We rent welding equipment to shipyards and tank builders and repair it in our own depots.
We need a motorised carriage that runs on a track beside the seam, carries a MIG torch and weaves it across the joint.

1. Quantity and price: 200 sets a year, at no more than 9,000 dollars each.
2. Work: thick steel plate, level or vertical, and the outside of shells from 1.5 m diameter. The track goes on by hand, without drilling or welding, within a strip 270 mm wide.
3. Track: at least 1.2 m of travel per length; no length over 1.7 m; lengths can be joined.
4. Travel: 51 to 3,048 mm/min (2 to 120 inches a minute), also straight up a wall. The carriage stays put when power fails.
5. Cross movement: at least 130 mm in all, up to 2,794 mm/min (110 inches a minute), with 4.5 kg of torch and leads. Set square, the torch stays at least 250 mm from the track's centre line.
6. Load: 45 kg may stand on the carriage on level track. Torch height may vary by 2 mm at most along the track.
7. Torch: straight, 35 mm barrel, set by hand to any angle and over 100 mm of height. Our accessories clamp on 22.2 mm rods.
8. Mass: 32 kg complete, no single lift above 20 kg. The carriage goes on and off anywhere along the track.
9. Supply: 120 V AC, 150 W, cord with IEC C13 connector. Weld start goes through the round four-pin plug, shell size 16, on our leads.
10. One stop control ends both motions and the weld. Welding must never restart by itself.
11. Surroundings: spatter, grinding dust, 40 °C, under cover.
12. Repair: a faulty unit is exchanged on site within 30 minutes, with hand tools and no rewiring. Wearing parts can be replaced singly.
13. Maker: a machine builder with machining, sheet-metal, welding and moulding shops, and suppliers of castings, forgings, extrusions, powder-metal parts, electronics and plating.

**Design reasoning**

**1. What the machine has to lift and hold**

- I estimate the carriage with torch at 16 kg. With 4.5 kg of payload, a vertical track asks for about 200 N.
- With the track level on a wall, the weave lifts arm, mount and payload, about 85 N.
- On level track the worst case is 45 kg on the weaver with the arm fully out. The torch then stands 361 + 75 = 436 mm from the rail's centre.

**2. A track that bends and still carries**

- Rigid rail would need a curved set for every shell diameter. A tractor on magnetic wheels would not follow the seam by itself. I choose a flat spring strip, 101.6 x 3.04 mm, in tempered stainless 301.
- On a 1.5 m shell the strip's centre lies at 838 mm radius. Its stress is 193,000 x 3.04 / (2 x 838) = 350 MPa, and more at the edges of holes. Twice the thickness would sag an eighth as much between supports but reach 700 MPa. The sag stays open under 6.
- Eight arched bars, mostly 200 mm apart, each stand on two switchable magnets. Vacuum cups would need a pump and would let go if it failed.
- With the track level on a wall, 200 N at about 0.2 m stand-off puts 40 / 0.188 = 213 N on an upper magnet. Each is rated at 57 kg, or 559 N, on flat thick plate. Against sliding, all sixteen hold 16 x 559 x 0.15 = 1,340 N; set and payload weigh 315 N.
- The bars are gravity die cast in A356. At 1,600 a year that suits their arch and keeps them light.

**3. Teeth instead of friction**

- A friction wheel at 0.15 would need 200 / 0.15 = 1,330 N of pressure. I use a rack and pinion.
- One long rack would stiffen the strip, so the rack is 98 blocks of three teeth with 0.56 mm gaps. Two pips under each block set its pitch.
- That makes 19,600 blocks a year. The price aim rules out cutting them one by one, so they are pressed and sintered.

**4. Gripping a curved strip, and letting go of it**

- Eight 608 bearings run on 45 degree lands along the strip's edges, in four pairs. Each pair rocks on a journal. The journals are 76.2 mm apart, so an 838 mm radius asks for 2.6 degrees; 3 are free.
- The near pairs sit on a slider pressed on by two disc springs with about 1,160 N. With the 45 kg midway between the rollers, that side carries up to (441 + 200) / 2 + 85 x 0.436 / 0.1 = about 690 N. On 45 degree lands the same force pushes the slider outward, so the springs keep it shut. Springs 0.8 mm thick would do that too, with 740 N, but would let the carriage twist on a climb. I take 1.1 mm.
- Each roller then carries 1,160 / 2 / 1.41 = 410 N. If they drag with 1% of that, all eight take 33 N of the 65 N that the drive has to spare. The slider's knob needs about 2 N m, or 100 N at its rim.
- The roller bolts reach about 7 mm under the strip. A screw opens the slider by 10 mm, and the carriage tips off anywhere.
- Deck and carrier blocks are 6061. The deck weighs 1.1 kg; in steel it would be 3.1 kg.

**5. Travel drive: spur gears and a brake**

- The drive is rated at 265 N. At 11.9 mm pitch radius that is 3.2 N m, and 50.8 mm/s is 41 rpm. Output is 13.5 W from a motor that draws 30 W.
- A self-locking worm would waste half of this or more. I take a 150:1 spur gearbox and a spring-applied brake. The brake's 0.24 N m gives 0.24 x 150 / 0.0119 = 3,000 N at the rack before losses.
- The pinion stands 2 mm above the strip, which rises 0.9 mm between the rollers on the smallest shell. On flat track 4.35 mm of tooth face engage: 265 / (4.35 x 1.59 x 0.29) = 132 MPa at the root. The pinion is hardened 42CrMo4.
- The motor stands on a sled. Three turns of a knob draw the pinion back 3.75 mm, more than the 3.2 mm of tooth engagement, so the carriage can be pushed by hand.

**6. Weaving in a straight line**

- A pendulum arm of 300 mm would lift the torch by 9.5 mm at 75 mm of swing. A sliding arm keeps its height.
- The arm runs on two V tracks between four V wheels, two of them eccentric for adjustment. Fully out, and with all 85 N taken at the torch, the near wheel carries 85 x (365 + 136) / 136 = 313 N.
- Rated 120 N at 46.6 mm/s is only 5.6 W. Here an 80:1 worm gearbox on a 24 W motor is affordable, and it locks the arm without a brake.
- A separate pinion drives encoder and potentiometer, so position is kept while the motor is declutched.

**7. Setting the torch**

- The torch hangs on plain clamps around 22.2 mm rods, the size the accessories need. One cross knob locks three swivels.
- A rack and pinion sets the height. Sprung brass drags on the bar with about 70 N, against 44 N of torch and leads plus box and clamps. Whether the unlocked torch stays up is to be tested.
- A second pair of clamps on the carrying handle anchors the leads.

**8. Units that plug together**

- Drive, control and weaver are separate boxes joined by 50-way connectors, with no cable outside between them.
- Cast housings would each need a die, paid off over 200 sets a year. The price aim decides for laser-cut and bent 5052 sheet, 2.28 mm thick.
- The travel card gives its heat through two pads to a finned wall, and a fan draws air in between the fins, through a foam filter. A second filter lies behind the slots where the air leaves.
- The stop switch opens one line that disables both motor bridges, applies the brake and drops the weld relay. The relay arms again only after the weld switch has been off.
- Leads to both speed cards have loops, so that they can be unplugged with the panel held 80 mm off.

**Making**

- Strip: laser-cut, drilled, lands ground. Splice plate: laser-cut.
- Spacers, wheel legs, screws, stems, bushes, glides, handle and metal knobs: turned.
- Wheel blocks and post: turned and milled. Tracks: milled from bright bar.
- Small pinions and pot gear: hobbed. Travel pinion, arm rack and height rack: milled.
- Deck, bases, mounting and dust plates, handle arm, gib and sensor bracket: laser-cut, then drilled or milled. Carrier blocks, end stops, cross arm, clamps, holder plates, rack box, motor plate and sled: milled from bar.
- Brass clutch parts: milled. V straps: laser-cut and bent.
- Hood, covers and panels: laser-cut, bent where needed, powder-coated.
- Heat sink and angle brackets: sawn from extrusion.
- Five circuit cards: etched and populated.
- Bought: gearmotors, brake, supply, fan, filters, connectors, sensors, magnets, bearings, V wheels, disc springs, plastic knobs and levers, torch.

**Assembly and service**

1. Press in the bushes, clip in the wheel blocks, and screw carriers and handle to the deck, held on edge in a fixture.
2. Screw the rack blocks to the strip, bolt on splice plate and one end stop, add the bars one by one, and slide the rail lengthwise into the carriage. Then bolt on the other end stop.
3. Build the drive on its base and bolt it on from below.
4. Plug on the control; four screws hold it from above.
5. Build the weaver, slide it along two grooves onto its connector and bolt it from below.
6. Add torch mount, torch and lead anchor.

To exchange the drive, control and weaver come off first.

**Check against the brief**

1. Price: not costed yet, which must be done before release. Sintered blocks, folded sheet and bought drives serve it.
2. Work: feet 239 mm wide, met. At its small holes the bent strip sees about 2.3 x 350 = 805 MPa. Full-hard 301 yields at 965 MPa, so that temper must be ordered, and repeated bending tested. Magnet hold is to be tested on walls, for paint and scale, and on shells, since the rim stands off 20.5² / (2 x 750) = 0.28 mm. Along a shell's axis each magnet would span a drop of (109.5² - 78.5²) / (2 x 750) = 3.9 mm. Hold is missed there: the magnets need tilting seats. On walls and shells a sling to a firm point above must catch the track. It must be of wire rope, since spatter melts webbing; how it holds the bars and clears the torch is to be worked out.
3. Track: 1,272 mm of travel and 1,497 mm length with splice plate, met. The rail's ends are open for joining, and the carriage could run off them. So a bar is bolted under each end of the strip, where it meets the carrier blocks, not the deck. Holes 720 mm from the strip's middle and block ends 76 mm from the carriage's leave 2 x (720 - 76) = 1,288 mm of travel, less the bars' width of 16 mm. Where lengths are joined, the bars come off.
4. Travel: 3,048 mm/min at 265 N rated, against 200 + 33 = 233 N on a climb, met. Steadiness at 51 mm/min is to be tested. The brake holds, but only while the pinion is engaged: on a wall the carriage must be held before it is declutched. There and on shells a retracting load arrester, hung from a firm point above and hooked to the deck, must catch it. Its strength, its mass and an eye on the deck that serves whichever end is up are to be worked out. When the carriage climbs with the arm fully out, 85 x 0.436 = 37 N m twists it on the strip. The springs resist up to 4 x 580 x 0.038 = 88 N m, less 200 x (0.2 - 0.09) = 22 N m for the carriage's stand-off. That leaves 66 N m, where springs with 740 N would leave 34 and fall short. This grip, the rollers' drag and the knob's torque are to be tested too.
5. Cross movement: 150 mm at 2,796 mm/min, torch axis never nearer than 286 mm, met. With the track level on a wall, the arm drops to its stop when declutched; it needs a lock.
6. Load: the grip holds 45 kg that stands anywhere between the rollers. Right over the near ones, that side carries 441 + 200 / 2 + 371 = 912 N of the springs' 1,160 N. Farther out on the torch side, the springs can yield by another 0.4 mm before they are flat. With the 45 kg on the weaver, 441 x 0.17 + 85 x 0.2 = 92 N m tips the carriage lengthwise, against at most 88 N m of grip: missed. The rollers must stand farther apart or the springs press harder. Torch height is missed: I estimate 1 mm of variation with the torch alone, but 2 to 3 mm with full load. Added supports between the bars must shorten the strip's spans; their number is to be worked out, with 4.4 kg to spare for these and all other open changes.
7. Torch: 125 mm of height, all angles, met. Only friction keeps the clamps on their rods. Screwed end caps must stop them from sliding off; the two holder stems now end inside their clamps and must be longer for this. Pushed in, the torch's already ends within 2 mm of the rack box, so the stems' lengths and the holders' ranges are to be worked out.
8. Mass: about 27.6 kg without the open changes. Whether the set stays within 32 kg with them, supports and arrester above all, is open until they are weighed. Heaviest lift about 16 kg, met by estimate.
9. Supply: at rated load the motors take (1.3 + 1.0) x 30 = 69 W, brake and fan about 6 W, met. With both bridges at their current limits it is (2.1 + 1.9) x 30 + 6 = 126 W before the supply's own losses; that peak is to be tested. The supply must be at least 84% efficient, or the current limits come down. Both connectors fit.
10. Stop: met by the circuit. It is a toggle, not a mushroom button. A latching one must replace it, and the control card must make room for it, since only 23 mm lie between card and face.
11. Surroundings: cooling at 40 °C is to be tested. The foam at fan and slots holds back dust, but air too. Guide wheels, rollers and toggles are sealed; the boxes are not, so dust still gets in. Strip, racks and V tracks lie open to spatter and need guards or scrapers. The boxes need seals, to be worked out above all around arm and pinion. The cooling test must include filters and seals. Guide wheels, V track scrapers and the seals around the arm may together drag with at most 120 - 85 = 35 N, to be tested too.
12. Repair: no rewiring, and rack blocks, rollers, tracks and pinions are replaced singly, met. The 30 minutes are to be tested, above all for the drive.

**Open points**

- The model that follows doesn't have the sling and tilting magnet seats under 2, the arrester under 4, the arm's lock under 5, the supports and firmer grip under 6, the end caps under 7, the latching button under 10 and the boxes' seals and spatter guards under 11 yet.
- All hold up its release: 6 for torch height and load, 11 for dust and spatter, the rest for safety.

design.py (build123d, millimetres) builds the pieces and their assembly, and ends with product, the parts list, where each made piece names the folder of its shop programs. Its other words: bodies: what moves as one, the first standing still; joins: how the copies of a body hold; joints: a tree, each at 0 in the pose drawn; stops: copies that meet at the end of a range; couples: gears, screws, belts and cables; cables: drawn only; order: each copy with the way it comes from, and how far; show: about six seconds of the product at work; carries: the load of its use; yearly: how many are made in a year; spec: the ratings, loads, sizes and flows of such a product; drives: what moves each axis; tools: tool points with their payload. Part 1 of 4:

FILE: design.py
"""Welding weaver carriage on a flexible rail: rail, carriage, drive, control, linear weaver and torch mount."""

from functools import cache
from math import acos, cos, degrees, pi, radians, sin, sqrt, tan

from build123d import *


X, Y, Z = Vector(1, 0, 0), Vector(0, 1, 0), Vector(0, 0, 1)
BOTH = (-1, 1)
CUT = Mode.SUBTRACT

SHEET, PLATE, BEND_R = 2.28, 6.35, 2.5
ROD_D, ROD_BORE = 22.18, 22.225  # 7/8 inch torch post standard
PITCH = {2.5: 0.45, 3: 0.5, 4: 0.7, 5: 0.8, 6: 1, 8: 1.25}
CLEAR = {2.5: 2.9, 3: 3.4, 4: 4.5, 5: 5.5, 6: 6.6, 8: 9}
SUNK_HEAD = {2.5: 5.5, 3: 6.3, 4: 8.96, 6: 13.44, 8: 17.92}  # where the head's cone runs out: ISO 7046 to M3, ISO 10642 above
SUNK_RIM = {2.5: 4.7, 3: 5.5}  # an ISO 7046 head is cut back to this rim
PRESSURE_ANGLE = 20
COARSE = 25.4 / 16  # the rail's module, 16 diametral pitch
MEDIUM, FINE = 1.5, 0.8
BACKLASH = {COARSE: 0.1, MEDIUM: 0.1, FINE: 0.06}
END_PLAY = 0.1

# Rail
RAIL_X, RAIL_Z, RAIL_W = 262, 90, 101.6
RAIL_T = 3.04
RAIL_LAND = 1.3  # the 45 degree bevels that the rollers run on
BLOCKS, BLOCK_TEETH, BLOCK_W, BLOCK_L = 98, 3, 14.4, 27
BLOCK_PITCH = BLOCK_TEETH * pi * COARSE
RAIL_L = BLOCKS * BLOCK_PITCH
BLOCK_XS = [(k - (BLOCKS - 1) / 2) * BLOCK_PITCH for k in range(BLOCKS)]
BLOCK_HOLE_YS = (9.3, 22)
PIPS, PIP_HOLE_D, PIP_H = ((-4.8, 5.8), (4.8, 15.65)), 3.1, 1.2  # they set each block's pitch on the strip
LOCK_WASHER_D, LOCK_WASHER_T = 8, 1  # captive under the head of each rack screw
BAR_XS = (-678, -500, -300, -100, 100, 300, 500, 678)
SPARE_XS = range(-600, 601, 200)
BOLT_Y, END_HOLE = 35, 12.7
SPLICE_L, SPLICE_W = 61, 88.9
SPACER_D = 11.1
SPACER_SEAT = 2
STOP_L, STOP_W, STOP_T, STOP_RECESS = 150, 16, 9.53, (56, 3.7)

# Magnet bars
MAGNET_Y, MAGNET_D, MAGNET_FLATS, MAGNET_H = 94, 41, 31, 23.5
BAR_W, BAR_H, BAR_ARCH, BAR_FOOT, BAR_DRAFT = 50.8, 34.5, 19, 12.7, 3
BAR_KNEE, BAR_ANKLE, BAR_SEAT_D, BAR_BLEND = 42, 80, 47, 1.5
MAGNET_HOLE = (15, 8)
MAGNET_SCREW_Z, MAGNET_KNOB_Z = 9.5, 41

# Carriage, from the underside of its deck
DECK_Z, DECK_L, DECK_W, DECK_ROUND = 110, 304.8, 215.9, 1.5
DECK_TOP = DECK_Z + PLATE
EDGE_Z = RAIL_Z - RAIL_T / 2 - DECK_Z
CARRIER_L, CARRIER_H, BEARING_BLOCK_T = 152.4, 44.45, 19.05
CARRIER_T, RELEASE = 22.225, 10
CARRIER_Y = DECK_W / 2 - BEARING_BLOCK_T - RELEASE - CARRIER_T
DOWEL_X, DOWEL_Z, DOWEL_D, DOWEL_L = 60.3, -23.8, 12.7, 50.8
DOWEL_BORE = DOWEL_D + 0.03
NEAR_SCREW_X, PIVOT_X = 44.45, 38.1
BEARING_D, BEARING_BORE, BEARING_W = 22, 8, 7  # 608
SHIM_T, AXLE_WASHER_T = 0.4, 1.5
ROLLER_RIM = 0.15  # from a roller's rim to the line where the two lands would meet
WEDGE_Y = (RAIL_W + RAIL_T) / 2 - RAIL_LAND + (SHIM_T - ROLLER_RIM) * sqrt(2)
AXLE_RISE = (BEARING_D / 2 - SHIM_T + ROLLER_RIM) / sqrt(2)
WEDGE_W, WEDGE_H, WEDGE_L, ROCK = 22, 25, 16.5, 3
JOURNAL_D, JOURNAL_L, BUSH_D, BUSH_FLANGE_D, BUSH_FLANGE = 14, 15, 18, 23, 1.5
JOURNAL_PLAY = 0.07
JOURNAL_POCKETS = ((20, 5.6), (15, 7.2))  # room for clip and journal when the carriage is open
CLIP_Z = WEDGE_L + JOURNAL_L + END_PLAY
STANDOFF_L, RELEASE_KNOB_D, RELEASE_KNOB_L, RELEASE_KNOB_GAP = 17.5, 38, 12.7, 1
RELEASE_SPRING = (20, 10.2, 1.1, 1.55)  # DIN 2093 A 20: outside, bore, thickness, free height
RELEASE_SQUEEZE = 0.5  # of two in series, which then press the rollers on with 1160 N
COLLAR_T, SPRING_SEAT, CLIP_SLOT = 2.5, 5.8, 4
SPRINGS_Z = BEARING_BLOCK_T + RELEASE + SPRING_SEAT - RELEASE_SPRING[3] + RELEASE_SQUEEZE / 2
COLLAR_Z = SPRINGS_Z - RELEASE_SPRING[3] + RELEASE_SQUEEZE / 2 - COLLAR_T
RELEASE_CLIP_Z = DECK_W / 2 - CARRIER_Y - CLIP_SLOT + RELEASE_SQUEEZE + END_PLAY
DECK_SCREWS = [(s * x, y, PLATE) for x, y in ((NEAR_SCREW_X, (BEARING_BLOCK_T - DECK_W) / 2), (DOWEL_X, CARRIER_Y + CARRIER_T / 2)) for s in BOTH]
DECK_SPARES = [(-140, y, PLATE) for y in (-21, 36, 93)]
PIN_D, PIN_L, PIN_WAY = 4, 10, 4.1  # the dowels that place drive and weaver on the deck
PIN_OUT = PIN_L - PLATE

# Handle, swivel clamps and holders
HANDLE_X, HANDLE_Y, HANDLE_Z, HANDLE_L, HANDLE_ARM_T = -120, 171, 78, 197, 9.53
HANDLE_FOOT, HANDLE_TOE = (22.5, 107.5), 12.7
HANDLE_BOLT_YS = (48, 70, 92)
ANCHOR_X, ANCHOR_OUT = 44, 57.5
CLAMP_D, CLAMP_L, CLAMP_BOLT_X, CLAMP_REACH, SLIT = 30, 38.1, 23, 34, 2
WASHER_T, NEEDLE_T, KNOB_HUB, SHORT_HUB = 1.6, 4, 9, 6.5
CLAMP_RISE = CLAMP_D + WASHER_T
STEM_L, SPIGOT_D, SPIGOT_L = 57, 16, 12
HOLDER_L, HOLDER_W, HOLDER_T, HOLDER_OUT, STUD_X = 76.2, 38.1, 12.7, 54, 29.5
STRAP_T, STRAP_R, STRAP_L, STRAP_VEE = 3.42, 3.5, 82, 17.25
TORCH_D = 35
STRAP_LIFT = TORCH_D / 2 * (1 + sqrt(2)) - STRAP_VEE

# Angle brackets, cards and connectors
BRACKET_LEG, BRACKET_T, BRACKET_W, BRACKET_HOLE = 12.7, 4.76, 9.5, 8
CARD_T, CARD_LIFT, LOW_LIFT, CARD_INSET, CARD_HOLE_D = 1.6, 10, 6, 4.5, 3.2
SPEED_CARD, LINK_CARD, CONTROL_CARD, SENSOR_CARD = (100, 65), (116, 54), (116, 110), (58, 36)
LINK_PLUGS = {"weaver": (-8, 20), "control": (-8, 10), "speed": (-30, -6), "power": (42, 8), "contact": (42, -10)}
SPEED_PLUGS = {"bus": (25, -10), "motor": (-35, -12), "sensor": (25, 24), "pot": (-5, 24), "fan": (-35, 12)}
SPEED_CHIPS, THERMAL_PAD = {"bridge": (-19, -12), "regulator": (22, -24)}, (16, 14, 4.5)
SENSOR_PLUGS = {"ribbon": (32, 0), "brake": (22, -13)}
CONTROL_PLUGS = [(16, -25), (16, 25), (36, -25), (36, 25), (-24, 25), (0, -14), (-47, 0), (-46, 25), (-46, -25), (-24, -25), (34, 0)]
CONTROL_BUS_PLUG = (45, 0)
BUS_CUTOUT, BUS_SCREW, BUS_BUSH = (13, 54.6), 30.55, 1  # D-subminiature, shell D; mated, its flanges stand 6.56 apart
CLINCH = {3: (4.2, 6.3, 1.5), 4: (5.4, 7.9, 2)}  # hole, body and height of a clinch nut

# Drive, from the middle of its underside
DRIVE_X, DRIVE_Y, DRIVE_L, DRIVE_W, DRIVE_H = 1.5, 7, 197, 152, 108
DRIVE_IN_X, DRIVE_IN_Y = DRIVE_L / 2 - SHEET, DRIVE_W / 2 - SHEET
DRIVE_BOLTS = [(sx * 87, sy * 65) for sx in BOTH for sy in BOTH]
DRIVE_PINS = [(s * 80, 30) for s in BOTH]
DRIVE_BRACKET_ZS, SPARE_D = (20, 73), 3.2
HOOD_SPARES = [(-DRIVE_L / 2, -56, z) for z in (47, 61)]
HOOD_SCREW_YS, HOOD_SCREW_Z = (-10, 55), 3.6
PINION_TEETH = 15
PINION_R = PINION_TEETH * COARSE / 2
PINION_Y = COARSE - PINION_R
PINION_Z = RAIL_Z + 2
PINION_FACE, PINION_L, PINION_HUB_D, PINION_HOLE_D = 7.5, 17, 19, 36
CLUTCH_X, CLUTCH_Z, CLUTCH_TURNS, CLUTCH_KNOB_L = 48, 22.7, 3, 25
DECLUTCH = CLUTCH_TURNS * PITCH[8]
CLUTCH_KNOB_GAP = 1
THRUST_Y, LUG_W, LUG_T, LUG_SCREW, THRUST_BORE = -22, 25.4, 15.9, 8.5, 10
LUG_SCREWS = [(s * LUG_SCREW, 0) for s in BOTH]
CLUTCH_NUT_AT = (CLUTCH_X - DRIVE_X, -65)
THRUST_Z = PINION_Y + THRUST_Y - LUG_T / 2 - DRIVE_Y + DRIVE_IN_Y
CLUTCH_CLIP_Z = THRUST_Z + LUG_T + END_PLAY
KEY_W, KEY_L, KEY_SEAT, KEY_Z = 3, 12, 3.2, -35  # DIN 6885 on a 10 mm shaft
KEYWAY_TOP = 6.4
SLED_GLIDES = [(s * 41, y) for s in BOTH for y in (5, 45)]
GEARBOX_SCREWS = [(s * 26, y) for s in BOTH for y in (-24, 50)]
GLIDE_D, GLIDE_H, GLIDE_PLAY, GLIDE_LIFT = 8.2, 8.5, 0.06, 0.15
MOTOR_Y, GEARBOX_H, MOTOR_TOP, BRAKE_H, BRAKE_SCREW_X, SENSOR_LIFT = 31, 24, 66, 13, 14.5, 7
TAIL_D, TAIL_FLAT, TAIL_PLAY = 6, 2.5, 0.04  # the motor's tail, whose flat drives the brake disc
SENSOR_CARD_X = 9
TRAVEL_RATIO = 150
ENTRY_Y, ENTRY_Z, ENTRY_SCREW, ENTRY_BODY = 4, 68, 47.5, (82, 32)
INLET_AT = (-23, -6)
CONTACT_Y, CONTACT_Z = -44.5, 23.2
CONTACT_SCREW, CONTACT_FLANGE, CONTACT_D, CONTACT_PITCH = 12.3, 32.5, 25.4, 1.27  # MIL-DTL-5015, shell 16
CONTACT_FLANGE_T, CONTACT_HOLE = 3, 3.05  # the same standard's flange has plain holes, so nuts lie behind it
TOP_BUS_X, FRONT_BUS_Z = 66.5, 87
SUPPLY_AT, SUPPLY_SCREW, CHOKE_AT, FAN_AT, FAN_SCREW = (5, -36.5), 40, (-73, 8), (-72, 47), 16
INTAKE_D, VENT, VENTS, VENT_PITCH, VENTS_AT = 36, (4, 13), 12, 8, (30, 15)
FILTER_T, VENT_FILTER = 5, (98, 16, 3)
EARTH_AT, STUD_AT = (-66, -20), (-54, -50)
SINK_L, SINK_Z, SINK_BASE, SINK_DEPTH, FINS, FIN_PITCH, FIN_T = 195, 24.5, 4, 23, 11, 7.8, 2.4

# Control, from the middle of its underside
CONTROL_L, GUARD_FRONT, GUARD_LOW, GUARD_HIGH = 191, 84, 57, 64
CONTROL_SCREWS = [(sx * 89, sy * 53) for sx in BOTH for sy in BOTH]
FACE_REAR, FACE_Z = -80.5, 32.6
FACE_FRONT = GUARD_FRONT - SHEET
DIAL_Y = 41.3
DIALS = [(x, s * DIAL_Y) for x in (7, 42.5) for s in BOTH]
SPEED_DIAL, STEERING_DIAL, MODE_DIAL = (-33, DIAL_Y), (8, 0), (-36, 0)
TOGGLES = [(-62, DIAL_Y), (-62, -DIAL_Y), (-33, -DIAL_Y)]
TICKS, TICK_R, TICK_L, TICK_SWEEP, KNOB_GAP = 11, 12, 3, 300, 0.5
KNOB_SCREW_Z, KNOB_SCREW_WAY = 5.5, (Y - X).normalized()
READOUT_X, READOUT_SCREW, READOUT_BODY = 42.5, (12.7, 20.5), (20, 34)

# Weaver, from the middle of its underside
WEAVER_L, WEAVER_W, WEAVER_H, WEAVER_Y = 140, 184, 137, -3
WEAVER_X = DRIVE_X + (DRIVE_L + WEAVER_L) / 2
WEAVER_REAR, WEAVER_IN_Y, WEAVER_IN_Z = SHEET - WEAVER_L / 2, WEAVER_W / 2 - SHEET, WEAVER_H - SHEET
WEAVER_BOLTS = [(x, s * 80) for x in (-59, -39) for s in BOTH]  # a straight driver passes the magnet bar under them
WEAVER_PINS = [(-40, s * 50) for s in BOTH]
BASE_T, WALL_T, DUST_T = 9.53, 9.53, 7.94
SIDE_SCREW_ZS, TOP_SCREW_Y, BASE_SCREW_YS = (23, 113), 63.5, (-70, 0, 70)
COVER_SPARES, PANEL_SPARE_Z = [(-WEAVER_L / 2, s * 70, z) for s in BOTH for z in (32, 108)], 94
ARM_X, ARM_Z, ARM_T, ARM_H, ARM_NEAR, ARM_FAR = 38.1, 73, 15.9, 34.9, -214, 191
WEAVE = 75
TRACK_H, TRACK_APEX, TRACK_FLAT, TRACK_SCREW_Z, TRACK_SCREW_YS = 12.7, 21, 0.6, 13, range(-190, 191, 95)
TRACK_SHOULDER, TRACK_END_Y = 1.5, 182
TRACK_X, ARM_MID, ARM_L = ARM_X - PLATE / 2, (ARM_NEAR + ARM_FAR) / 2, ARM_FAR - ARM_NEAR
RACK_DROP, RACK_H, RACK_GAPS, RACK_SCREW_Z, RACK_SCREW_YS = 22, 12.7, 125, 8, (-140, -47, 47, 140)
RACK_L = RACK_GAPS * pi * FINE
POST_SCREW_YS, POST_L = (-202, -179), 33.5
ARM_STOP = (WEAVER_W / 2 + WEAVE + 3.5, 7.5)
WHEEL_R, WHEEL_D, WHEEL_W, WHEEL_BORE, WHEEL_ROOT = 12.7, 30.73, 11.13, 9.525, 0.5  # size 2 guide wheel
WHEEL_Y, WHEEL_GAP, LEG_D, LEG_HEAD, ECCENTRIC = 68, 2, 14, 8.5, 0.4
WHEEL_PRELOAD = 0.045  # at each wheel, as the eccentric legs set it
WALL_FRONT, DUST_X = TRACK_X - WHEEL_W / 2 - WHEEL_GAP, WEAVER_L / 2 - DUST_T
WALL_X, WALL_MID, DUST_MID = WALL_FRONT - WALL_T, WALL_FRONT - WALL_T / 2, DUST_X + DUST_T / 2
FOOT_SCREW_YS, FOOT_TAP = (-60, 0, 60), 12.5
BUSH_BORE, WEAVER_EARTH_AT = 6.4, (-56, 30)
SMALL_TEETH, LARGE_TEETH, WEAVE_RATIO = 24, 72, 80
SMALL_R, LARGE_R = SMALL_TEETH * FINE / 2, LARGE_TEETH * FINE / 2
SHAFT_Z = ARM_Z - RACK_DROP + FINE - SMALL_R
WEAVE_MOTOR_Y, ENCODER_Y = -43, 5
POT_Y = ENCODER_Y + SMALL_R + LARGE_R
GEAR_X, GEAR_L, HUB_D, HUB_L, LARGE_FACE, SHAFT_BORE, SHAFT_D = 39, 21.5, 16, 8, 4.5, 6.35, 6.31
MOTOR_GLIDES = [(s * 29, z) for s in BOTH for z in (-14, 40)]  # the pinion's pitch point lies between them
WEAVE_MOTOR_SCREWS = [(s * 14, z) for s in BOTH for z in (-12, 24)]
WORM_Z, WORM_BOX_END, WORM_MOTOR_D, WORM_MOTOR_END = -19, 30, 36, 82
WEAVE_BORE, WEAVE_FLAT, WEAVE_KEY_W, WEAVE_KEY_SEAT, WEAVE_KEYWAY_TOP, WEAVE_KEY_Z = 8, 3.5, 2, 2.8, 5, 7.5  # DIN 6885 on an 8 mm shaft
THUMB_AT, INDUCTOR_AT = (-10, -68), (-40, -60)
SLEEVE_D, SLEEVE_L = 7, 2.5  # the thumb screw turns in the cover on this sleeve
LINK_Y, LINK_Z, LINK_W, LINK_H, LINK_SCREW = THUMB_AT[1] - WEAVE_MOTOR_Y, 62, 12.7, 15.9, 4.2
LINK_SCREWS = [(LINK_Y, LINK_Z + s * LINK_SCREW) for s in BOTH]
WEAVE_DECLUTCH = CLUTCH_TURNS * PITCH[5]
SENSOR_GAP, SENSOR_POST_Z, COUPLING_L, COUPLING_GAP = 25.4, 21, 18, 1
SENSOR_SEAT_D, SENSOR_SCREW_HOLE, SENSOR_FLAT = 10.03, 4.3, 2.65
SENSOR_Y = (ENCODER_Y + POT_Y) / 2

# Torch mount
ANGLE_W, ANGLE_ENDS, COLUMN_X, LEVER_X, KNOB_X = 31.75, (-47, 24), -25.6, -41, 17.5
COLUMN_W, COLUMN_L, COLUMN_FOOT_D, COLUMN_GAPS, COLUMN_FIRST_GAP = 22.225, 190.5, 19.05, 31, 42
GROOVE_Y, GROOVE_W, GROOVE_DEPTH = -0.5, 8, 3.1
BOX_Z, BOX_W, BOX_H, BOX_BACK, BOX_BOSS, BOX_WAY, BOX_ROUND = 122, 31.8, 63.5, 39.5, 8, 22.35, 6
LIFT_TEETH = 17
LIFT_R = LIFT_TEETH * MEDIUM / 2
LIFT_Y, LIFT_Z = COLUMN_W / 2 - MEDIUM + LIFT_R, -14
LIFT_POCKET_D, LIFT_FLOOR, LIFT_FACE, LIFT_SHAFT_D, LIFT_KNOB_X = 29.5, -10, 16, 9.5, -49
LIFT_PLAY = 0.6  # the lock shuts the box on the bar before it reaches the pinion's faces
LOCK_AT, GIB_SCREW_Z, GIB_SCREW_L = (27, 10), 21, 8
GIB_T, GIB_SEAT_D, GIB_SEAT = 3.04, 6.2, 2.2
GIB_SPRING = (6, 3.2, 0.3, 0.45)  # DIN 2093: outside, bore, thickness, free height
GIB_SPRINGS, GIB_SQUEEZE = 3, 0.33  # in series under each screw: twice 115 N, which drag the box with about 70 N
LOWER, RAISE = BOX_Z - BOX_H / 2 - TRACK_APEX + TRACK_FLAT, 55  # down onto the track, up until the pinion leaves the teeth
CLAMP_OUT = 55.3
NECK_TOP, NECK_L, COLLAR_L, INSULATOR_L, NOZZLE_L = -52, 135, 13, 10, 68
TRAVEL = [RAIL_X + s * (RAIL_L / 2 - END_HOLE - (STOP_W + CARRIER_L) / 2) for s in BOTH]  # from end stop to end stop


# ---------------------------------------------------------------- features


def at(origin, up=Z, across=None):
    """The place whose z axis is up and whose x axis is across."""
    return Plane(origin=origin, x_dir=across, z_dir=up).location


def block(x, y, z, mode=Mode.ADD):
    """A box; each side is a (from, to) pair or a centred width."""
    spans = [sorted(s) if isinstance(s, tuple) else (-s / 2, s / 2) for s in (x, y, z)]
    with Locations(tuple((a + b) / 2 for a, b in spans)):
        return Box(*(b - a for a, b in spans), mode=mode)


def boss(points, out, d, height, top_d=None):
    with Locations(*(at(p, out) for p in points)):
        if top_d:
            Cone(d / 2, top_d / 2, height, align=(Align.CENTER, Align.CENTER, Align.MIN))
        else:
            Cylinder(d / 2, height, align=(Align.CENTER, Align.CENTER, Align.MIN))


def drill(points, out, d, depth, mouth=None):
    """Holes into a face that looks along out, countersunk to the diameter mouth."""
    with Locations(*(at(p, out) for p in points)):
        Cylinder(d / 2, depth, align=(Align.CENTER, Align.CENTER, Align.MAX), mode=CUT)
        if mouth:
            Cone(d / 2, mouth / 2, (mouth - d) / 2, align=(Align.CENTER, Align.CENTER, Align.MAX), mode=CUT)


def sink(points, out, thread, depth):
    drill(points, out, CLEAR[thread], depth, SUNK_HEAD[thread])


def tap(points, out, thread, depth):
    """Blind tapped holes, with the core drilled two pitches deeper."""
    drill(points, out, thread, depth)
    drill(points, out, round(thread - PITCH[thread], 1), depth + 2 * PITCH[thread])


def polygon(points, plane=Plane.XY, rounds=()):
    """A sketch through points; rounds gives (corner number, radius)."""
    with BuildSketch(plane) as sketch:
        with BuildLine():
            Polyline(*points, close=True)
        make_face()
        for corner, radius in rounds:
            fillet(sketch.vertices().sort_by_distance((*points[corner], 0))[0], radius)
    return sketch.sketch


def turned(*outline, mode=Mode.ADD):
    """A body of revolution about z through (radius, z) points."""
    revolve(polygon(outline, Plane.XZ), Axis.Z, mode=mode)


def stepped(*steps, start=0, edge=0.4):
    """A shaft along z of (diameter, length) steps, with its outer corners chamfered."""
    radii = [0, *(d / 2 for d, _ in steps), 0]
    outline, z = [(0, start)], start
    for k, (d, length) in enumerate(steps):
        r = d / 2
        outline += [(r - edge, z), (r, z + edge)] if r - radii[k] > edge + 0.05 else [(r, z)]
        z += length
        outline += [(r, z - edge), (r - edge, z)] if r - radii[k + 2] > edge + 0.05 else [(r, z)]
    turned(*outline, (0, z))


def groove(d, z, width):
    turned((d / 2, z), (d, z), (d, z + width), (d / 2, z + width), mode=CUT)


def hexagon(flats, z, height, mode=Mode.ADD):
    with BuildSketch(Plane.XY.offset(z)) as sketch:
        RegularPolygon(flats / 2, 6, major_radius=False)
    extrude(sketch.sketch, height, mode=mode)


def slots(points, travel, plane=Plane.XY):
    """Slots for glides that start at points and move by travel along the sketch's y."""
    with BuildSketch(plane) as sketch:
        with Locations(*((x, y + travel / 2) for x, y in points)):
            SlotCenterToCenter(travel - GLIDE_PLAY, GLIDE_D + GLIDE_PLAY, rotation=90)
    return sketch.sketch


def star(arms, d, waist_d, scallop_r, z):
    with BuildSketch(Plane.XY.offset(z)) as sketch:
        Circle(d / 2)
        with PolarLocations(waist_d / 2 + scallop_r, arms, start_angle=180 / arms):
            Circle(scallop_r, mode=CUT)
        fillet(sketch.vertices(), 1.5)
    return sketch.sketch


def gear(module, teeth, z):
    """An involute spur gear with a tooth on +x."""
    angle, pitch_r = radians(PRESSURE_ANGLE), module * teeth / 2
    base_r, root_r, tip_r = pitch_r * cos(angle), pitch_r - 1.25 * module, pitch_r + module
    foot_r = max(base_r, root_r)

    def flank(tooth, side, r):
        roll = acos(base_r / max(r, base_r))
        half = (pi * module / 2 - BACKLASH[module]) / (2 * pitch_r) + tan(angle) - angle - tan(roll) + roll
        turn = 2 * pi * (tooth % teeth) / teeth + side * half
        return r * cos(turn), r * sin(turn)

    with BuildSketch(Plane.XY.offset(z)) as sketch:
        with BuildLine():
            for k in range(teeth):
                for side in BOTH:
                    ThreePointArc(*(flank(k, side, r) for r in (foot_r, pitch_r, tip_r)))
                    if foot_r > root_r:
                        Line(flank(k, side, root_r), flank(k, side, foot_r))
                ThreePointArc(*(flank(k, side, tip_r) for side in (-1, 0, 1)))
                Line(flank(k, 1, root_r), flank(k + 1, -1, root_r))
        make_face()
    return sketch.sketch


def rack_gaps(module, first, count, plane):
    """The gaps of a rack along the sketch's x, with the tips on y = 0 and the roots at +y."""
    slope, half = tan(radians(PRESSURE_ANGLE)), pi * module / 4 + BACKLASH[module] / 2
    mouth, floor = half + module * slope, half - 1.25 * module * slope
    with BuildSketch(plane) as sketch:
        with Locations(*((first + k * pi * module, 0) for k in range(count))):
            Polygon((-mouth, 0), (mouth, 0), (floor, 2.25 * module), (-floor, 2.25 * module), align=None)
    return sketch.sketch


def folded(path, plane, t=SHEET, r=BEND_R):
    """The section of a bent sheet that lies to the left of path."""
    points = [Vector(p) for p in path]
    ways = [(b - a).normalized() for a, b in zip(points, points[1:])]
    lefts = [Z.cross(w) for w in (ways[0], *ways, ways[-1])]
    other = [p + (a + b) * (t / (1 + a.dot(b))) for p, a, b in zip(points, lefts, lefts[1:])]
    rounds = []
    for k in range(1, len(points) - 1):
        leftward = ways[k - 1].cross(ways[k]).Z > 0
        rounds += [(k, r + t * leftward), (2 * len(points) - 1 - k, r + t * (not leftward))]
    return polygon([(p.X, p.Y) for p in points + other[::-1]], plane, rounds)


def card_holes(size):
    return [(sx * (size[0] / 2 - CARD_INSET), sy * (size[1] / 2 - CARD_INSET)) for sx in BOTH for sy in BOTH]


def on(place, points, z=0):
    """Points of a place's xy plane, lifted by z, in the frame that the place stands in."""
    return [(place * Pos(x, y, z)).position for x, y in points]


def corners(x, y):
    return [(sx * x, sy * y) for sx in BOTH for sy in BOTH]


# Angle brackets: the heel, the way out of the wall that carries it, the way out of the panel that it holds
DRIVE_BRACKETS = [
    bracket
    for sy in BOTH
    for bracket in (
        *((Vector(sx * DRIVE_IN_X, sy * DRIVE_IN_Y, z), X * -sx, Y * -sy) for z in DRIVE_BRACKET_ZS for sx in BOTH),
        (Vector(0, sy * DRIVE_IN_Y, DRIVE_H - SHEET), -Z, Y * -sy),
    )
]
CONTROL_BRACKETS = [
    (Vector(x, s * DRIVE_IN_Y, z), Y * -s, held)
    for x, z, held in ((FACE_REAR + SHEET, 15, X), (FACE_FRONT, 15, -X), (0, FACE_Z - SHEET, -Z))
    for s in BOTH
]
WEAVER_BRACKETS = [(Vector(WEAVER_REAR, s * WEAVER_IN_Y, z), X, Y * -s) for s in BOTH for z in SIDE_SCREW_ZS]


def wall_screw(heel, wall, panel):
    return heel + panel * BRACKET_HOLE - wall * SHEET, -wall


def panel_screw(heel, wall, panel, grip=SHEET):
    return heel + wall * BRACKET_HOLE - panel * grip, -panel


def bracket_holes(brackets):
    for point, out in (wall_screw(*b) for b in brackets):
        sink([point], out, 2.5, SHEET)


def bus_opening(place):
    """The cut-out and screw holes for a 50-way connector whose bushes lie at place, under the sheet."""
    with Locations(place):
        Box(*BUS_CUTOUT, 2 * SHEET, mode=CUT)
    sink(on(place, [(0, s * BUS_SCREW) for s in BOTH], SHEET), place.z_axis.direction, 2.5, SHEET)


# Seats of the electrics in their modules
TOP_BUS = at((TOP_BUS_X, 0, DRIVE_H - SHEET), Z, X)
FRONT_BUS = at((DRIVE_IN_X, 0, FRONT_BUS_Z), X, Z)
CONTROL_BUS = at((TOP_BUS_X, 0, SHEET), -Z, X)
WEAVER_BUS = at((WEAVER_REAR, DRIVE_Y - WEAVER_Y, FRONT_BUS_Z), -X, Z)
ENTRY = at((-DRIVE_L / 2, ENTRY_Y, ENTRY_Z), -X, -Y)
CONTACT = at((-DRIVE_IN_X, CONTACT_Y, CONTACT_Z), -X, -Y)
LINK_SEAT = at((DRIVE_L / 2 - CARD_LIFT, 0, 42), -X, -Y)
TRAVEL_SEAT = at((3, DRIVE_W / 2 - LOW_LIFT, 58), -Y, X)
FAN_SEAT = at((FAN_AT[0], DRIVE_IN_Y, FAN_AT[1]), -Y, X)
FAN_HOLES = [(s * FAN_SCREW, s * FAN_SCREW) for s in BOTH]
CONTROL_SEAT = Pos(-9, 0, LOW_LIFT)
WEAVE_SEAT = at((-19, WEAVER_W / 2 - CARD_LIFT, 70), -Y, Z)

# Sections of the bent sheets
HOOD_PATH = [(DRIVE_L / 2, 0), (DRIVE_L / 2, DRIVE_H), (-DRIVE_L / 2, DRIVE_H), (-DRIVE_L / 2, 0)]
CHASSIS_PATH = [(-DRIVE_W / 2, GUARD_HIGH), (-DRIVE_W / 2, 0), (DRIVE_W / 2, 0), (DRIVE_W / 2, GUARD_HIGH)]
COVER_PATH = [(WEAVER_L / 2, WEAVER_H), (-WEAVER_L / 2, WEAVER_H), (-WEAVER_L / 2, 0)]
STRAP_PATH = [(-STRAP_L / 2, 0), (-STRAP_VEE, 0), (0, STRAP_VEE), (STRAP_VEE, 0), (STRAP_L / 2, 0)]


# ---------------------------------------------------------------- rail


def make_strip():
    """Tempered strip; its top is z = 0."""
    bolt_xs = [*BAR_XS, *SPARE_XS, *(s * (RAIL_L / 2 - END_HOLE) for s in BOTH)]
    with BuildPart() as strip:
        block(RAIL_L, RAIL_W, (-RAIL_T, 0))
        chamfer(strip.edges().filter_by(Axis.X), RAIL_LAND)
        drill([(x + dx, y, 0) for x in BLOCK_XS for dx, y in PIPS], Z, PIP_HOLE_D, RAIL_T)
        drill([(x, y, 0) for x in BLOCK_XS for y in BLOCK_HOLE_YS], Z, CLEAR[4], RAIL_T)
        drill([(x, s * BOLT_Y, 0) for x in bolt_xs for s in BOTH], Z, 7.1, RAIL_T)
    return strip.part


@cache
def make_rack_block():
    """Three teeth; the gaps between the blocks let the strip bend."""
    with BuildPart() as rack:
        block(BLOCK_W, (0, BLOCK_L), (0, PLATE))
        extrude(rack_gaps(COARSE, -BLOCK_PITCH / 2, BLOCK_TEETH + 1, Plane.XY), PLATE, mode=CUT)
        drill([(0, y, PLATE) for y in BLOCK_HOLE_YS], Z, 4, PLATE)
        boss(on(Pos(), PIPS), -Z, PIP_HOLE_D - 0.05, PIP_H, PIP_HOLE_D - 0.45)
    return rack.part


def make_splice_plate():
    with BuildPart() as splice:
        block(SPLICE_L, SPLICE_W, (-SHEET, 0))
        drill(on(Pos(), corners(END_HOLE, BOLT_Y)), Z, CLEAR[6], SHEET)
        drill([((k - 1.5) * BLOCK_PITCH, y, 0) for k in range(4) for y in BLOCK_HOLE_YS], Z, 8.7, SHEET)
    return splice.part


@cache
def make_end_stop():
    """A bar under the strip that meets the carrier blocks. Its recess clears the heads of the rack screws"""
    with BuildPart() as end_stop:
        block(STOP_W, STOP_L, (-STOP_T, 0))
        block(STOP_W, STOP_RECESS[0], (-STOP_RECESS[1], 0), CUT)
        drill([(0, s * BOLT_Y, 0) for s in BOTH], Z, CLEAR[6], STOP_T)
    return end_stop.part


@cache
def make_rail_spacer():
    length = RAIL_Z - RAIL_T - MAGNET_H - BAR_H + SPACER_SEAT
    with BuildPart() as spacer:
        stepped((SPACER_D, length))
        drill([(0, 0, length)], Z, 6.4, length)
    return spacer.part


def under_arch():
    """The room under a magnet bar."""
    arch = [(-BAR_ANKLE + 7, 0), (-BAR_KNEE + 2, BAR_ARCH), (BAR_KNEE - 2, BAR_ARCH), (BAR_ANKLE - 7, 0)]
    return polygon(arch, Plane.YZ, [(1, 20), (2, 20)])


def gate_section():
    return polygon([(-14, BAR_ARCH), (14, BAR_ARCH), (12, BAR_H - 2), (-12, BAR_H - 2)], Plane.YZ)


def make_bar_casting():
    over = [(BAR_KNEE, BAR_H), (BAR_ANKLE, BAR_FOOT), (2 * MAGNET_Y, BAR_FOOT), (2 * MAGNET_Y, BAR_H)]
    lean = BAR_H * tan(radians(BAR_DRAFT))
    with BuildPart() as bar:
        section = [(-BAR_W / 2, 0), (BAR_W / 2, 0), (BAR_W / 2 - lean, BAR_H), (lean - BAR_W / 2, BAR_H)]
        extrude(polygon(section, Plane.XZ), MAGNET_Y, both=True)
        boss([(0, s * MAGNET_Y, 0) for s in BOTH], Z, BAR_W, BAR_H, BAR_W - 2 * lean)
        for s in BOTH:
            extrude(polygon([(s * y, z) for y, z in over], Plane.YZ), BAR_W, both=True, mode=CUT)
        fillet(bar.edges().filter_by(Axis.X).filter_by_position(Axis.Z, BAR_FOOT - 1, BAR_H), 10)
        fillet(bar.edges().filter_by(Axis.X, reverse=True).filter_by_position(Axis.Z, BAR_FOOT - 1, BAR_H + 1), BAR_BLEND)
        extrude(under_arch(), BAR_W, both=True, mode=CUT)
        extrude(gate_section(), BAR_W / 2, dir=X)  # the pad that the gate leaves
        seat = [(0, BAR_FOOT), (BAR_SEAT_D / 2, BAR_FOOT), (BAR_SEAT_D / 2 + 2, BAR_H), (0, BAR_H)]
        for s in BOTH:
            revolve(polygon(seat, Plane.XZ.offset(-s * MAGNET_Y), [(1, 2)]), Axis((0, s * MAGNET_Y, 0), Z), mode=CUT)
    return bar.part


@cache
def make_magnet_bar():
    with BuildPart() as bar:
        add(make_bar_casting())
        drill([(0, s * BOLT_Y, BAR_H) for s in BOTH], Z, 6, BAR_H)
        drill([(0, s * BOLT_Y, BAR_H) for s in BOTH], Z, SPACER_D + 0.1, SPACER_SEAT)
        for seat in (Pos(0, s * MAGNET_Y, BAR_FOOT) for s in BOTH):
            drill([seat.position], Z, 12.5, BAR_FOOT)
            drill(on(seat, corners(*MAGNET_HOLE)), Z, CLEAR[3], BAR_FOOT)
            drill(on(seat, corners(*MAGNET_HOLE)), Z, 6.2, BAR_FOOT - MAGNET_SCREW_Z)
    return bar.part


@cache
def make_magnet():
    with BuildPart() as magnet:
        stepped((MAGNET_D, MAGNET_H), (12, MAGNET_KNOB_Z - MAGNET_H), (8, 12))
        for s in BOTH:
            block(MAGNET_D, (s * MAGNET_FLATS / 2, s * MAGNET_D), (0, MAGNET_H), CUT)
            drill([(s * MAGNET_HOLE[0], s * MAGNET_HOLE[1], MAGNET_H)], Z, 3, 8)
        block((3, 5), 8, (MAGNET_KNOB_Z, MAGNET_KNOB_Z + 12), CUT)  # the flat that the knob turns it by
    return magnet.part


@cache
def make_magnet_knob():
    with BuildPart() as knob:
        boss([(0, 0, 0)], Z, 15, 8, 20)
        extrude(star(6, 38, 30, 12, 8), 10)
        block(1.2, (11, 16), (17, 18), CUT)  # index
        drill([(0, 0, 0)], -Z, 7.985, 12)  # a spring sleeve in the bore grips the shaft
        block((3, 4.5), 6, (0, 12))
    return knob.part


# ---------------------------------------------------------------- carriage


def make_deck():
    bolts = on(Pos(DRIVE_X, DRIVE_Y, PLATE), DRIVE_BOLTS) + on(Pos(WEAVER_X, WEAVER_Y, PLATE), WEAVER_BOLTS)
    with BuildPart() as deck:
        block(DECK_L, DECK_W, (0, PLATE))
        fillet(deck.edges().filter_by(Axis.Z), DECK_ROUND)
        drill([(0, PINION_Y - DECLUTCH / 2, PLATE)], Z, PINION_HOLE_D, PLATE)
        drill(bolts + [(HANDLE_X + HANDLE_ARM_T / 2, y, PLATE) for y in HANDLE_BOLT_YS], Z, CLEAR[5], PLATE)
        drill(DECK_SPARES, Z, 6, PLATE)
        sink(DECK_SCREWS, Z, 8, PLATE)
        drill(on(Pos(DRIVE_X, DRIVE_Y, PLATE), DRIVE_PINS), Z, PIN_WAY, PLATE, PIN_WAY + 1)
        for pin in on(Pos(WEAVER_X, WEAVER_Y), WEAVER_PINS):  # grooves that lead the weaver to its connector
            mouth = [(DECK_L / 2 - 4, pin.Y + s * PIN_WAY / 2) for s in BOTH] + [(DECK_L / 2, pin.Y - s * (PIN_WAY / 2 + 1)) for s in BOTH]
            extrude(polygon(mouth, Plane.XY.offset(PLATE)), PIN_OUT + 0.35, dir=-Z, mode=CUT)
            with BuildSketch(Plane.XY.offset(PLATE)):
                SlotCenterPoint((DECK_L / 2, pin.Y), (pin.X - 1, pin.Y), PIN_WAY)
            extrude(amount=-PIN_OUT - 0.35, mode=CUT)
        with BuildSketch():  # room for the upper roller bolts
            with GridLocations(2 * PIVOT_X, 126, 2, 2):
                RectangleRounded(24, 32, 6)
        extrude(amount=3, mode=CUT)
    return deck.part


def carrier(top, bottom):
    """A bar with two seats for wheel blocks."""
    floor = WEDGE_Y + WEDGE_L + BUSH_FLANGE - CARRIER_Y
    width = WEDGE_W * cos(radians(ROCK)) + WEDGE_H * sin(radians(ROCK))
    block(CARRIER_L, (0, CARRIER_T), (bottom, top))
    for x in (-PIVOT_X, PIVOT_X):
        block((x - width / 2, x + width / 2), (0, floor), (bottom, top), CUT)
        drill([(x, floor, 0)], -Y, BUSH_D, CARRIER_T, BUSH_D + 1.2)


def make_fixed_block():
    with BuildPart() as fixed:
        carrier(-EDGE_Z, -EDGE_Z - CARRIER_H)
        tap([(s * DOWEL_X, CARRIER_T / 2, -EDGE_Z) for s in BOTH], Z, 8, 12)
        drill([(0, CARRIER_T, DOWEL_Z - EDGE_Z)], Y, 8, CARRIER_T)
    return fixed.part


def make_adjustable_block():
    with BuildPart() as slider:
        carrier(-EDGE_Z - 0.5, -EDGE_Z - CARRIER_H + 2)
        drill([(s * DOWEL_X, CARRIER_T, DOWEL_Z - EDGE_Z) for s in BOTH], Y, DOWEL_BORE, CARRIER_T, DOWEL_D + 1.1)
        drill([(0, CARRIER_T, DOWEL_Z - EDGE_Z)], Y, THRUST_BORE, CARRIER_T)
        drill([(0, CARRIER_T, DOWEL_Z - EDGE_Z)], Y, RELEASE_SPRING[0] + 0.5, SPRING_SEAT)
        block(18, (0, CLIP_SLOT), 2 * CARRIER_H, CUT)
    return slider.part


def make_bearing_block():
    """Holds the dowels, and is the nut of the release screw, whose axis meets its outer face at the origin."""
    with BuildPart() as holder:
        block(CARRIER_L, (0, BEARING_BLOCK_T), (-DOWEL_Z - CARRIER_H, -DOWEL_Z))
        drill([(s * DOWEL_X, BEARING_BLOCK_T, 0) for s in BOTH], Y, DOWEL_D - 0.03, BEARING_BLOCK_T, DOWEL_D + 0.8)
        drill([(0, 0, 0), (PIVOT_X, 0, 0)], -Y, 8, BEARING_BLOCK_T)
        drill([(-PIVOT_X, 0, 0)], -Y, 4.5, BEARING_BLOCK_T)
        for d, depth in JOURNAL_POCKETS:
            drill([(s * PIVOT_X, BEARING_BLOCK_T, EDGE_Z - DOWEL_Z) for s in BOTH], Y, d, depth)
        tap([(s * NEAR_SCREW_X, BEARING_BLOCK_T / 2, -DOWEL_Z) for s in BOTH], Z, 8, 12)
    return holder.part


AXLES = [at((0, s * AXLE_RISE, AXLE_RISE), (0, s, -1), X) for s in BOTH]


@cache
def make_wheel_block():
    """A wedge with a roller on each flank, rocking on its journal"""
    half = WEDGE_H / 2
    wedge = [(0.6, 0.6), (half, half), (half, WEDGE_L), (-half, WEDGE_L), (-half, half), (-0.6, 0.6)]
    with BuildPart() as wheel_block:
        extrude(polygon(wedge, Plane.YZ), WEDGE_W / 2, both=True)
        stepped((JOURNAL_D - JOURNAL_PLAY, CLIP_Z + 3.7 - WEDGE_L), start=WEDGE_L - 1)
        groove(9, CLIP_Z, 1.15)  # DIN 6799
        for axle in AXLES:
            tap([axle.position], axle.z_axis.direction, 8, 8.5)
    return wheel_block.part


@cache
def make_journal_bush():
    """Its flange takes the wheel block's thrust"""
    with BuildPart() as bush:
        stepped((BUSH_FLANGE_D, BUSH_FLANGE), (BUSH_D + 0.05, JOURNAL_L - BUSH_FLANGE), edge=0.3)
        for z, out in ((0, -Z), (JOURNAL_L, Z)):
            drill([(0, 0, z)], out, JOURNAL_D, JOURNAL_L, JOURNAL_D + 0.8)
    return bush.part


def make_release_screw():
    """Clockwise, its collar pushes the adjustable block onto the rail through two disc springs; its clip draws the block off.

    z = 0 lies in the outer face of the bearing block
    """
    stub, relief = 10, 2.5
    journal = RELEASE_CLIP_Z + 3 - COLLAR_Z - COLLAR_T
    with BuildPart() as screw:
        stepped((SHAFT_D, stub), (8, RELEASE_KNOB_GAP + COLLAR_Z - relief), (6.2, relief), (14, COLLAR_T), (THRUST_BORE - 0.06, journal), start=-stub - RELEASE_KNOB_GAP)
        groove(8, RELEASE_CLIP_Z, 1.05)  # DIN 6799
    return screw.part


def metal_knob(d, length, bore):
    with BuildPart() as knob:
        stepped((d, length), edge=0.8)
        drill([(0, 0, 0)], -Z, bore, length, bore + 0.8)
        drill([(d / 2, 0, 6)], X, 4, d / 2)
    return knob.part


def make_release_knob():
    return metal_knob(RELEASE_KNOB_D, RELEASE_KNOB_L, SHAFT_BORE)


@cache
def make_standoff():
    with BuildPart() as standoff:
        stepped((ROD_BORE, STANDOFF_L))
        drill([(0, 0, STANDOFF_L)], Z, 8.4, STANDOFF_L)
    return standoff.part


def make_handle_arm():
    """The origin is on its rear face, at the deck's top and centre line."""
    with BuildPart() as arm:
        with BuildSketch(Plane.YZ):
            with BuildLine():
                crown = CenterArc((HANDLE_Y, HANDLE_Z), ROD_BORE / 2, -45, 163)
                Polyline(crown @ 1, (HANDLE_FOOT[0], HANDLE_TOE), (HANDLE_FOOT[0], 0), (HANDLE_FOOT[1], 0), crown @ 0)
            make_face()
        extrude(amount=HANDLE_ARM_T)
        sink([(0, HANDLE_Y, HANDLE_Z)], -X, 8, HANDLE_ARM_T)
        drill([(0, y, 37) for y in (86, 136)], -X, 3.6, HANDLE_ARM_T)
        tap([(HANDLE_ARM_T / 2, y, 0) for y in HANDLE_BOLT_YS], -Z, 5, 15)
    return arm.part


def make_handle():
    with BuildPart() as handle:
        stepped((ROD_BORE, HANDLE_L), edge=0.8)
        tap([(0, 0, 0)], -Z, 8, 20)
    return handle.part


# ---------------------------------------------------------------- swivel clamps and holders


@cache
def make_swivel_clamp():
    with BuildPart() as clamp:
        block((0, CLAMP_REACH), CLAMP_L, CLAMP_D)
        fillet(clamp.edges().filter_by(Axis.Z).group_by(Axis.X)[-1], 12)
        boss([(0, -CLAMP_L / 2, 0)], Y, CLAMP_D, CLAMP_L)
        for s in BOTH:
            drill([(0, s * CLAMP_L / 2, 0)], Y * s, ROD_BORE, CLAMP_L, ROD_BORE + 1)
        drill([(CLAMP_BOLT_X, 0, CLAMP_D / 2)], Z, 8.2, CLAMP_D)
        block((0, CLAMP_REACH), CLAMP_L, SLIT, CUT)
    return clamp.part


@cache
def make_stem():
    with BuildPart() as stem:
        stepped((SPIGOT_D + 0.05, SPIGOT_L), (ROD_D, STEM_L), start=-SPIGOT_L, edge=0.6)
        drill([(0, 0, STEM_L)], Z, 14, 45)
    return stem.part


@cache
def make_holder_plate():
    """Its front face is z = 0."""
    with BuildPart() as plate:
        block(HOLDER_L, HOLDER_W, (-HOLDER_T, 0))
        drill([(0, 0, -HOLDER_T)], -Z, SPIGOT_D, HOLDER_T, SPIGOT_D + 1.2)
        drill([(s * STUD_X, 0, -HOLDER_T) for s in BOTH], -Z, 6, HOLDER_T, SUNK_HEAD[6])
        drill([(0, -HOLDER_W / 2, -HOLDER_T / 2)], -Y, 4, HOLDER_W / 2)
    return plate.part


@cache
def make_strap():
    with BuildPart() as strap:
        extrude(folded(STRAP_PATH, Plane.XZ, STRAP_T, STRAP_R), HOLDER_W / 2, both=True)
        tips = strap.edges().filter_by(Axis.Z).group_by(Axis.X)
        fillet(tips[0] + tips[-1], 10)
        drill([(s * STUD_X, 0, STRAP_T) for s in BOTH], Z, CLEAR[6], STRAP_T)
    return strap.part


# ---------------------------------------------------------------- drive


@cache
def make_bracket():
    with BuildPart() as bracket:
        block((0, BRACKET_T), (0, BRACKET_LEG), BRACKET_W)
        block((0, BRACKET_LEG), (0, BRACKET_T), BRACKET_W)
        drill([(0, BRACKET_HOLE, 0)], -X, 2.5, BRACKET_T)
        drill([(BRACKET_HOLE, 0, 0)], -Y, 4, BRACKET_T)
    return bracket.part


@cache
def make_glide():
    """Its screw clamps it down, and the plate slides under its flange"""
    with BuildPart() as glide:
        stepped((GLIDE_D, PLATE + GLIDE_LIFT), (14, GLIDE_H - PLATE - GLIDE_LIFT), edge=0.3)
        drill([(0, 0, GLIDE_H)], Z, 4.3, GLIDE_H)
    return glide.part


def make_drive_base():
    sled = Pos(-DRIVE_X, PINION_Y - DRIVE_Y, PLATE)
    with BuildPart() as base:
        block(2 * DRIVE_IN_X, 2 * DRIVE_IN_Y, (0, PLATE))
        drill(on(sled, [(0, -DECLUTCH / 2)]), Z, PINION_HOLE_D, PLATE)
        drill(on(sled, SLED_GLIDES) + [(*EARTH_AT, PLATE)], Z, 4, PLATE)
        drill(on(Pos(), DRIVE_BOLTS, PLATE), Z, 5, PLATE)
        drill(on(Pos(), DRIVE_PINS), -Z, PIN_D - 0.03, PLATE)
        sink([(*CHOKE_AT, 0), *on(Pos(*CLUTCH_NUT_AT), LUG_SCREWS)], -Z, 4, PLATE)
        for s in BOTH:
            tap([(s * DRIVE_IN_X, y, HOOD_SCREW_Z) for y in HOOD_SCREW_YS], X * s, 3, 7)
    return base.part


def make_sled():
    """Carries the travel motor, and slides to draw the pinion out of the rack"""
    with BuildPart() as sled:
        block((-50, 64), (-33, 58), (0, PLATE))
        fillet(sled.edges().filter_by(Axis.Z), 4)
        extrude(slots(SLED_GLIDES, DECLUTCH), PLATE, mode=CUT)
        drill([(0, 0, PLATE)], Z, 20, PLATE, 21)
        sink(on(Pos(), GEARBOX_SCREWS) + on(Pos(CLUTCH_X, THRUST_Y), LUG_SCREWS), -Z, 4, PLATE)
    return sled.part


def clutch_lug(axis_z, bore):
    with BuildPart() as lug:
        block(LUG_W, LUG_T, (0, axis_z + 9))
        drill([(0, LUG_T / 2, axis_z)], Y, bore, LUG_T)
        tap(on(Pos(), LUG_SCREWS), -Z, 4, 8)
    return lug.part


def make_clutch_nut():
    """Stands on the base, so that turning the knob clockwise pushes the pinion into mesh"""
    return clutch_lug(CLUTCH_Z - PLATE, 8)


def make_thrust_block():
    """Stands on the sled, between the clutch screw's collar and its clip"""
    return clutch_lug(CLUTCH_Z - 2 * PLATE, THRUST_BORE)


def make_clutch_screw():
    """z = 0 lies in the inner face of the side panel"""
    outside, relief, collar = SHEET + CLUTCH_KNOB_GAP, 2.5, 2.5
    threaded = outside + THRUST_Z - END_PLAY - collar - relief
    with BuildPart() as screw:
        stepped((SHAFT_D, 14), (8, threaded), (6.2, relief), (14, collar), (THRUST_BORE - 0.06, LUG_T + 3.5), start=-14 - outside)
        groove(8, CLUTCH_CLIP_Z, 1.05)  # DIN 6799
    return screw.part


def make_clutch_knob():
    return metal_knob(ROD_BORE, CLUTCH_KNOB_L, SHAFT_BORE)

def make_hood():
    """Rear wall, top and front wall of the drive."""
    with BuildPart() as hood:
        extrude(folded(HOOD_PATH, Plane.XZ), DRIVE_IN_Y, both=True)
        bracket_holes(DRIVE_BRACKETS)
        bus_opening(TOP_BUS)
        bus_opening(FRONT_BUS)
        with Locations(ENTRY):
            Box(ENTRY_BODY[0] + 0.6, ENTRY_BODY[1] + 0.6, 2 * SHEET, mode=CUT)
        drill(on(ENTRY, [(s * ENTRY_SCREW, 0) for s in BOTH]), -X, CLINCH[3][0], SHEET)
        drill(on(CONTACT, [(0, 0)], SHEET), -X, CONTACT_D + 0.8, SHEET)
        drill(HOOD_SPARES, -X, SPARE_D, SHEET)
        drill(on(CONTACT, corners(CONTACT_SCREW, CONTACT_SCREW), SHEET), -X, CLEAR[2.5], SHEET)
        drill(on(LINK_SEAT, card_holes(LINK_CARD), -CARD_LIFT), X, 4.2, SHEET)
        drill(on(Pos(), CONTROL_SCREWS, DRIVE_H), Z, CLINCH[4][0], SHEET)
        drill([(*STUD_AT, DRIVE_H)], Z, 3.95, SHEET)
        sink([(SUPPLY_AT[0] + s * SUPPLY_SCREW, SUPPLY_AT[1], DRIVE_H) for s in BOTH], Z, 3, SHEET)
        for s in BOTH:
            sink([(s * DRIVE_L / 2, y, HOOD_SCREW_Z) for y in HOOD_SCREW_YS], X * s, 3, SHEET)
    return hood.part


def drive_panel(side):
    block(DRIVE_L, (side * DRIVE_IN_Y, side * DRIVE_W / 2), (0, DRIVE_H))
    drill([panel_screw(*b)[0] for b in DRIVE_BRACKETS if b[0].Y * side > 0], Y * side, CLEAR[4], SHEET)


def make_drive_near_panel():
    with BuildPart() as panel:
        drive_panel(-1)
        drill([(CLUTCH_X - DRIVE_X, -DRIVE_W / 2, CLUTCH_Z)], -Y, CLEAR[8], SHEET)
    return panel.part


def make_drive_far_panel():
    """The fan draws air in through the fins, and it leaves by the slots under them"""
    with BuildPart() as panel:
        drive_panel(1)
        drill(on(TRAVEL_SEAT, card_holes(SPEED_CARD), -LOW_LIFT), Y, 4.2, SHEET)
        drill(on(FAN_SEAT, [(0, 0)], -SHEET), Y, INTAKE_D, SHEET)
        sink(on(FAN_SEAT, FAN_HOLES, -SHEET), Y, 3, SHEET)
        with BuildSketch(Plane.XZ.offset(-DRIVE_W / 2)):
            with Locations(VENTS_AT), GridLocations(VENT_PITCH, 0, VENTS, 1):
                SlotOverall(VENT[1], VENT[0], rotation=90)
        extrude(amount=SHEET, mode=CUT)
    return panel.part


SINK_BRACKETS = DRIVE_BRACKETS[7:]
SINK_SEAT = Vector(0, DRIVE_W / 2, SINK_Z)
SINK_H = (FINS - 1) * FIN_PITCH + FIN_T
INTAKE, INTAKE_DEPTH = Vector(FAN_AT[0], 0, FAN_AT[1] - SINK_Z), SINK_BASE + 3


def sink_section():
    with BuildSketch() as section:
        Rectangle(SINK_DEPTH, SINK_H, align=Align.MIN)
        with Locations(*((SINK_DEPTH, (k + 0.5) * FIN_PITCH + FIN_T / 2) for k in range(FINS - 1))):
            SlotOverall(2 * (SINK_DEPTH - SINK_BASE), FIN_PITCH - FIN_T, mode=CUT)
    return section.sketch


def make_heat_sink():
    screws = [panel_screw(*b, SHEET + SINK_DEPTH)[0] - SINK_SEAT for b in SINK_BRACKETS]
    with BuildPart() as heat_sink:
        extrude(Plane.YZ * sink_section(), SINK_L / 2, both=True)
        drill(screws, Y, 11, SINK_DEPTH - SINK_BASE + 0.5)
        drill(screws, Y, CLEAR[4], SINK_DEPTH)
        drill([INTAKE], -Y, INTAKE_D, INTAKE_DEPTH)  # the fins are the fan's guard
    return heat_sink.part


@cache
def make_thermal_pad():
    """Squeezed by a sixth between the travel card and the finned wall"""
    with BuildPart() as pad:
        block(*THERMAL_PAD[:2], (0, THERMAL_PAD[2]))
    return pad.part


def make_vent_filter():
    """Lies behind the slots in the finned side"""
    with BuildPart() as vent_filter:
        block(*VENT_FILTER[:2], (0, VENT_FILTER[2]))
    return vent_filter.part


def make_travel_pinion():
    with BuildPart() as pinion:
        extrude(gear(COARSE, PINION_TEETH, 0), PINION_FACE)
        fillet(pinion.edges().filter_by(Axis.Z).sort_by_distance((0, 0, 0))[:2 * PINION_TEETH], 0.85)
        stepped((PINION_HUB_D, PINION_L - 1), start=1)
        drill([(0, 0, PINION_L)], Z, 10, PINION_L, 11)
        drill([(-10, 0, PINION_L - 4.5)], -X, 4, 10)
        block((0, KEYWAY_TOP), KEY_W, (0, PINION_L), CUT)
    return pinion.part


def make_travel_gearmotor():
    """Flat gearbox with its motor standing on it."""
    with BuildPart() as case:
        block(64, (-30, 56), (0, GEARBOX_H))
        fillet(case.edges().filter_by(Axis.Z), 5)
        boss([(0, 0, 0)], -Z, 19.96, 18)
        boss([(0, MOTOR_Y, GEARBOX_H)], Z, 42, MOTOR_TOP - GEARBOX_H)
        drill([(0, 0, 16)], Z, 57, 10)
        drill([(0, 0, 6)], Z, 10.02, 24)
        drill([(0, MOTOR_Y, MOTOR_TOP - 4)], Z, 29, 34)
        drill([(0, MOTOR_Y, MOTOR_TOP)], Z, 6.04, MOTOR_TOP - 6)
        drill(on(Pos(), GEARBOX_SCREWS), -Z, 4, 8)
        drill([(s * BRAKE_SCREW_X, MOTOR_Y, MOTOR_TOP) for s in BOTH], Z, 3, 3.95)
    return case.part


def make_travel_shaft():
    with BuildPart() as shaft:
        stepped((9.97, 44), (55.4, 8), start=-37)
        block((-6, -4.5), 10, (-37, -19), CUT)
        block((KEY_SEAT, 6), KEY_W, (KEY_Z, KEY_Z + KEY_L), CUT)
    return shaft.part


def make_key(width):
    with BuildPart() as key:
        block((0, width), width, (0, KEY_L))
    return key.part


def make_travel_armature():
    with BuildPart() as armature:
        stepped((TAIL_D, 22), (28, 32), (TAIL_D, 22), start=7)
        block((TAIL_FLAT, TAIL_D), TAIL_D, (MOTOR_TOP + 1, MOTOR_TOP + 20), CUT)
    return armature.part


def make_brake():
    with BuildPart() as brake:
        stepped((37, BRAKE_H))
        drill([(0, 0, BRAKE_H)], Z, 8, BRAKE_H)
        drill([(0, 0, 5.1)], Z, 23, 3.2)
        drill([(s * BRAKE_SCREW_X, 0, BRAKE_H) for s in BOTH], Z, 3.2, BRAKE_H)
    return brake.part


def make_brake_disc():
    """Slips onto the flat of the motor's tail, and floats there between the brake's faces"""
    with BuildPart() as disc:
        add(make_ring(22, TAIL_D + TAIL_PLAY, 3))
        block((TAIL_FLAT + TAIL_PLAY / 2, TAIL_D), TAIL_D, (0, 3))
    return disc.part
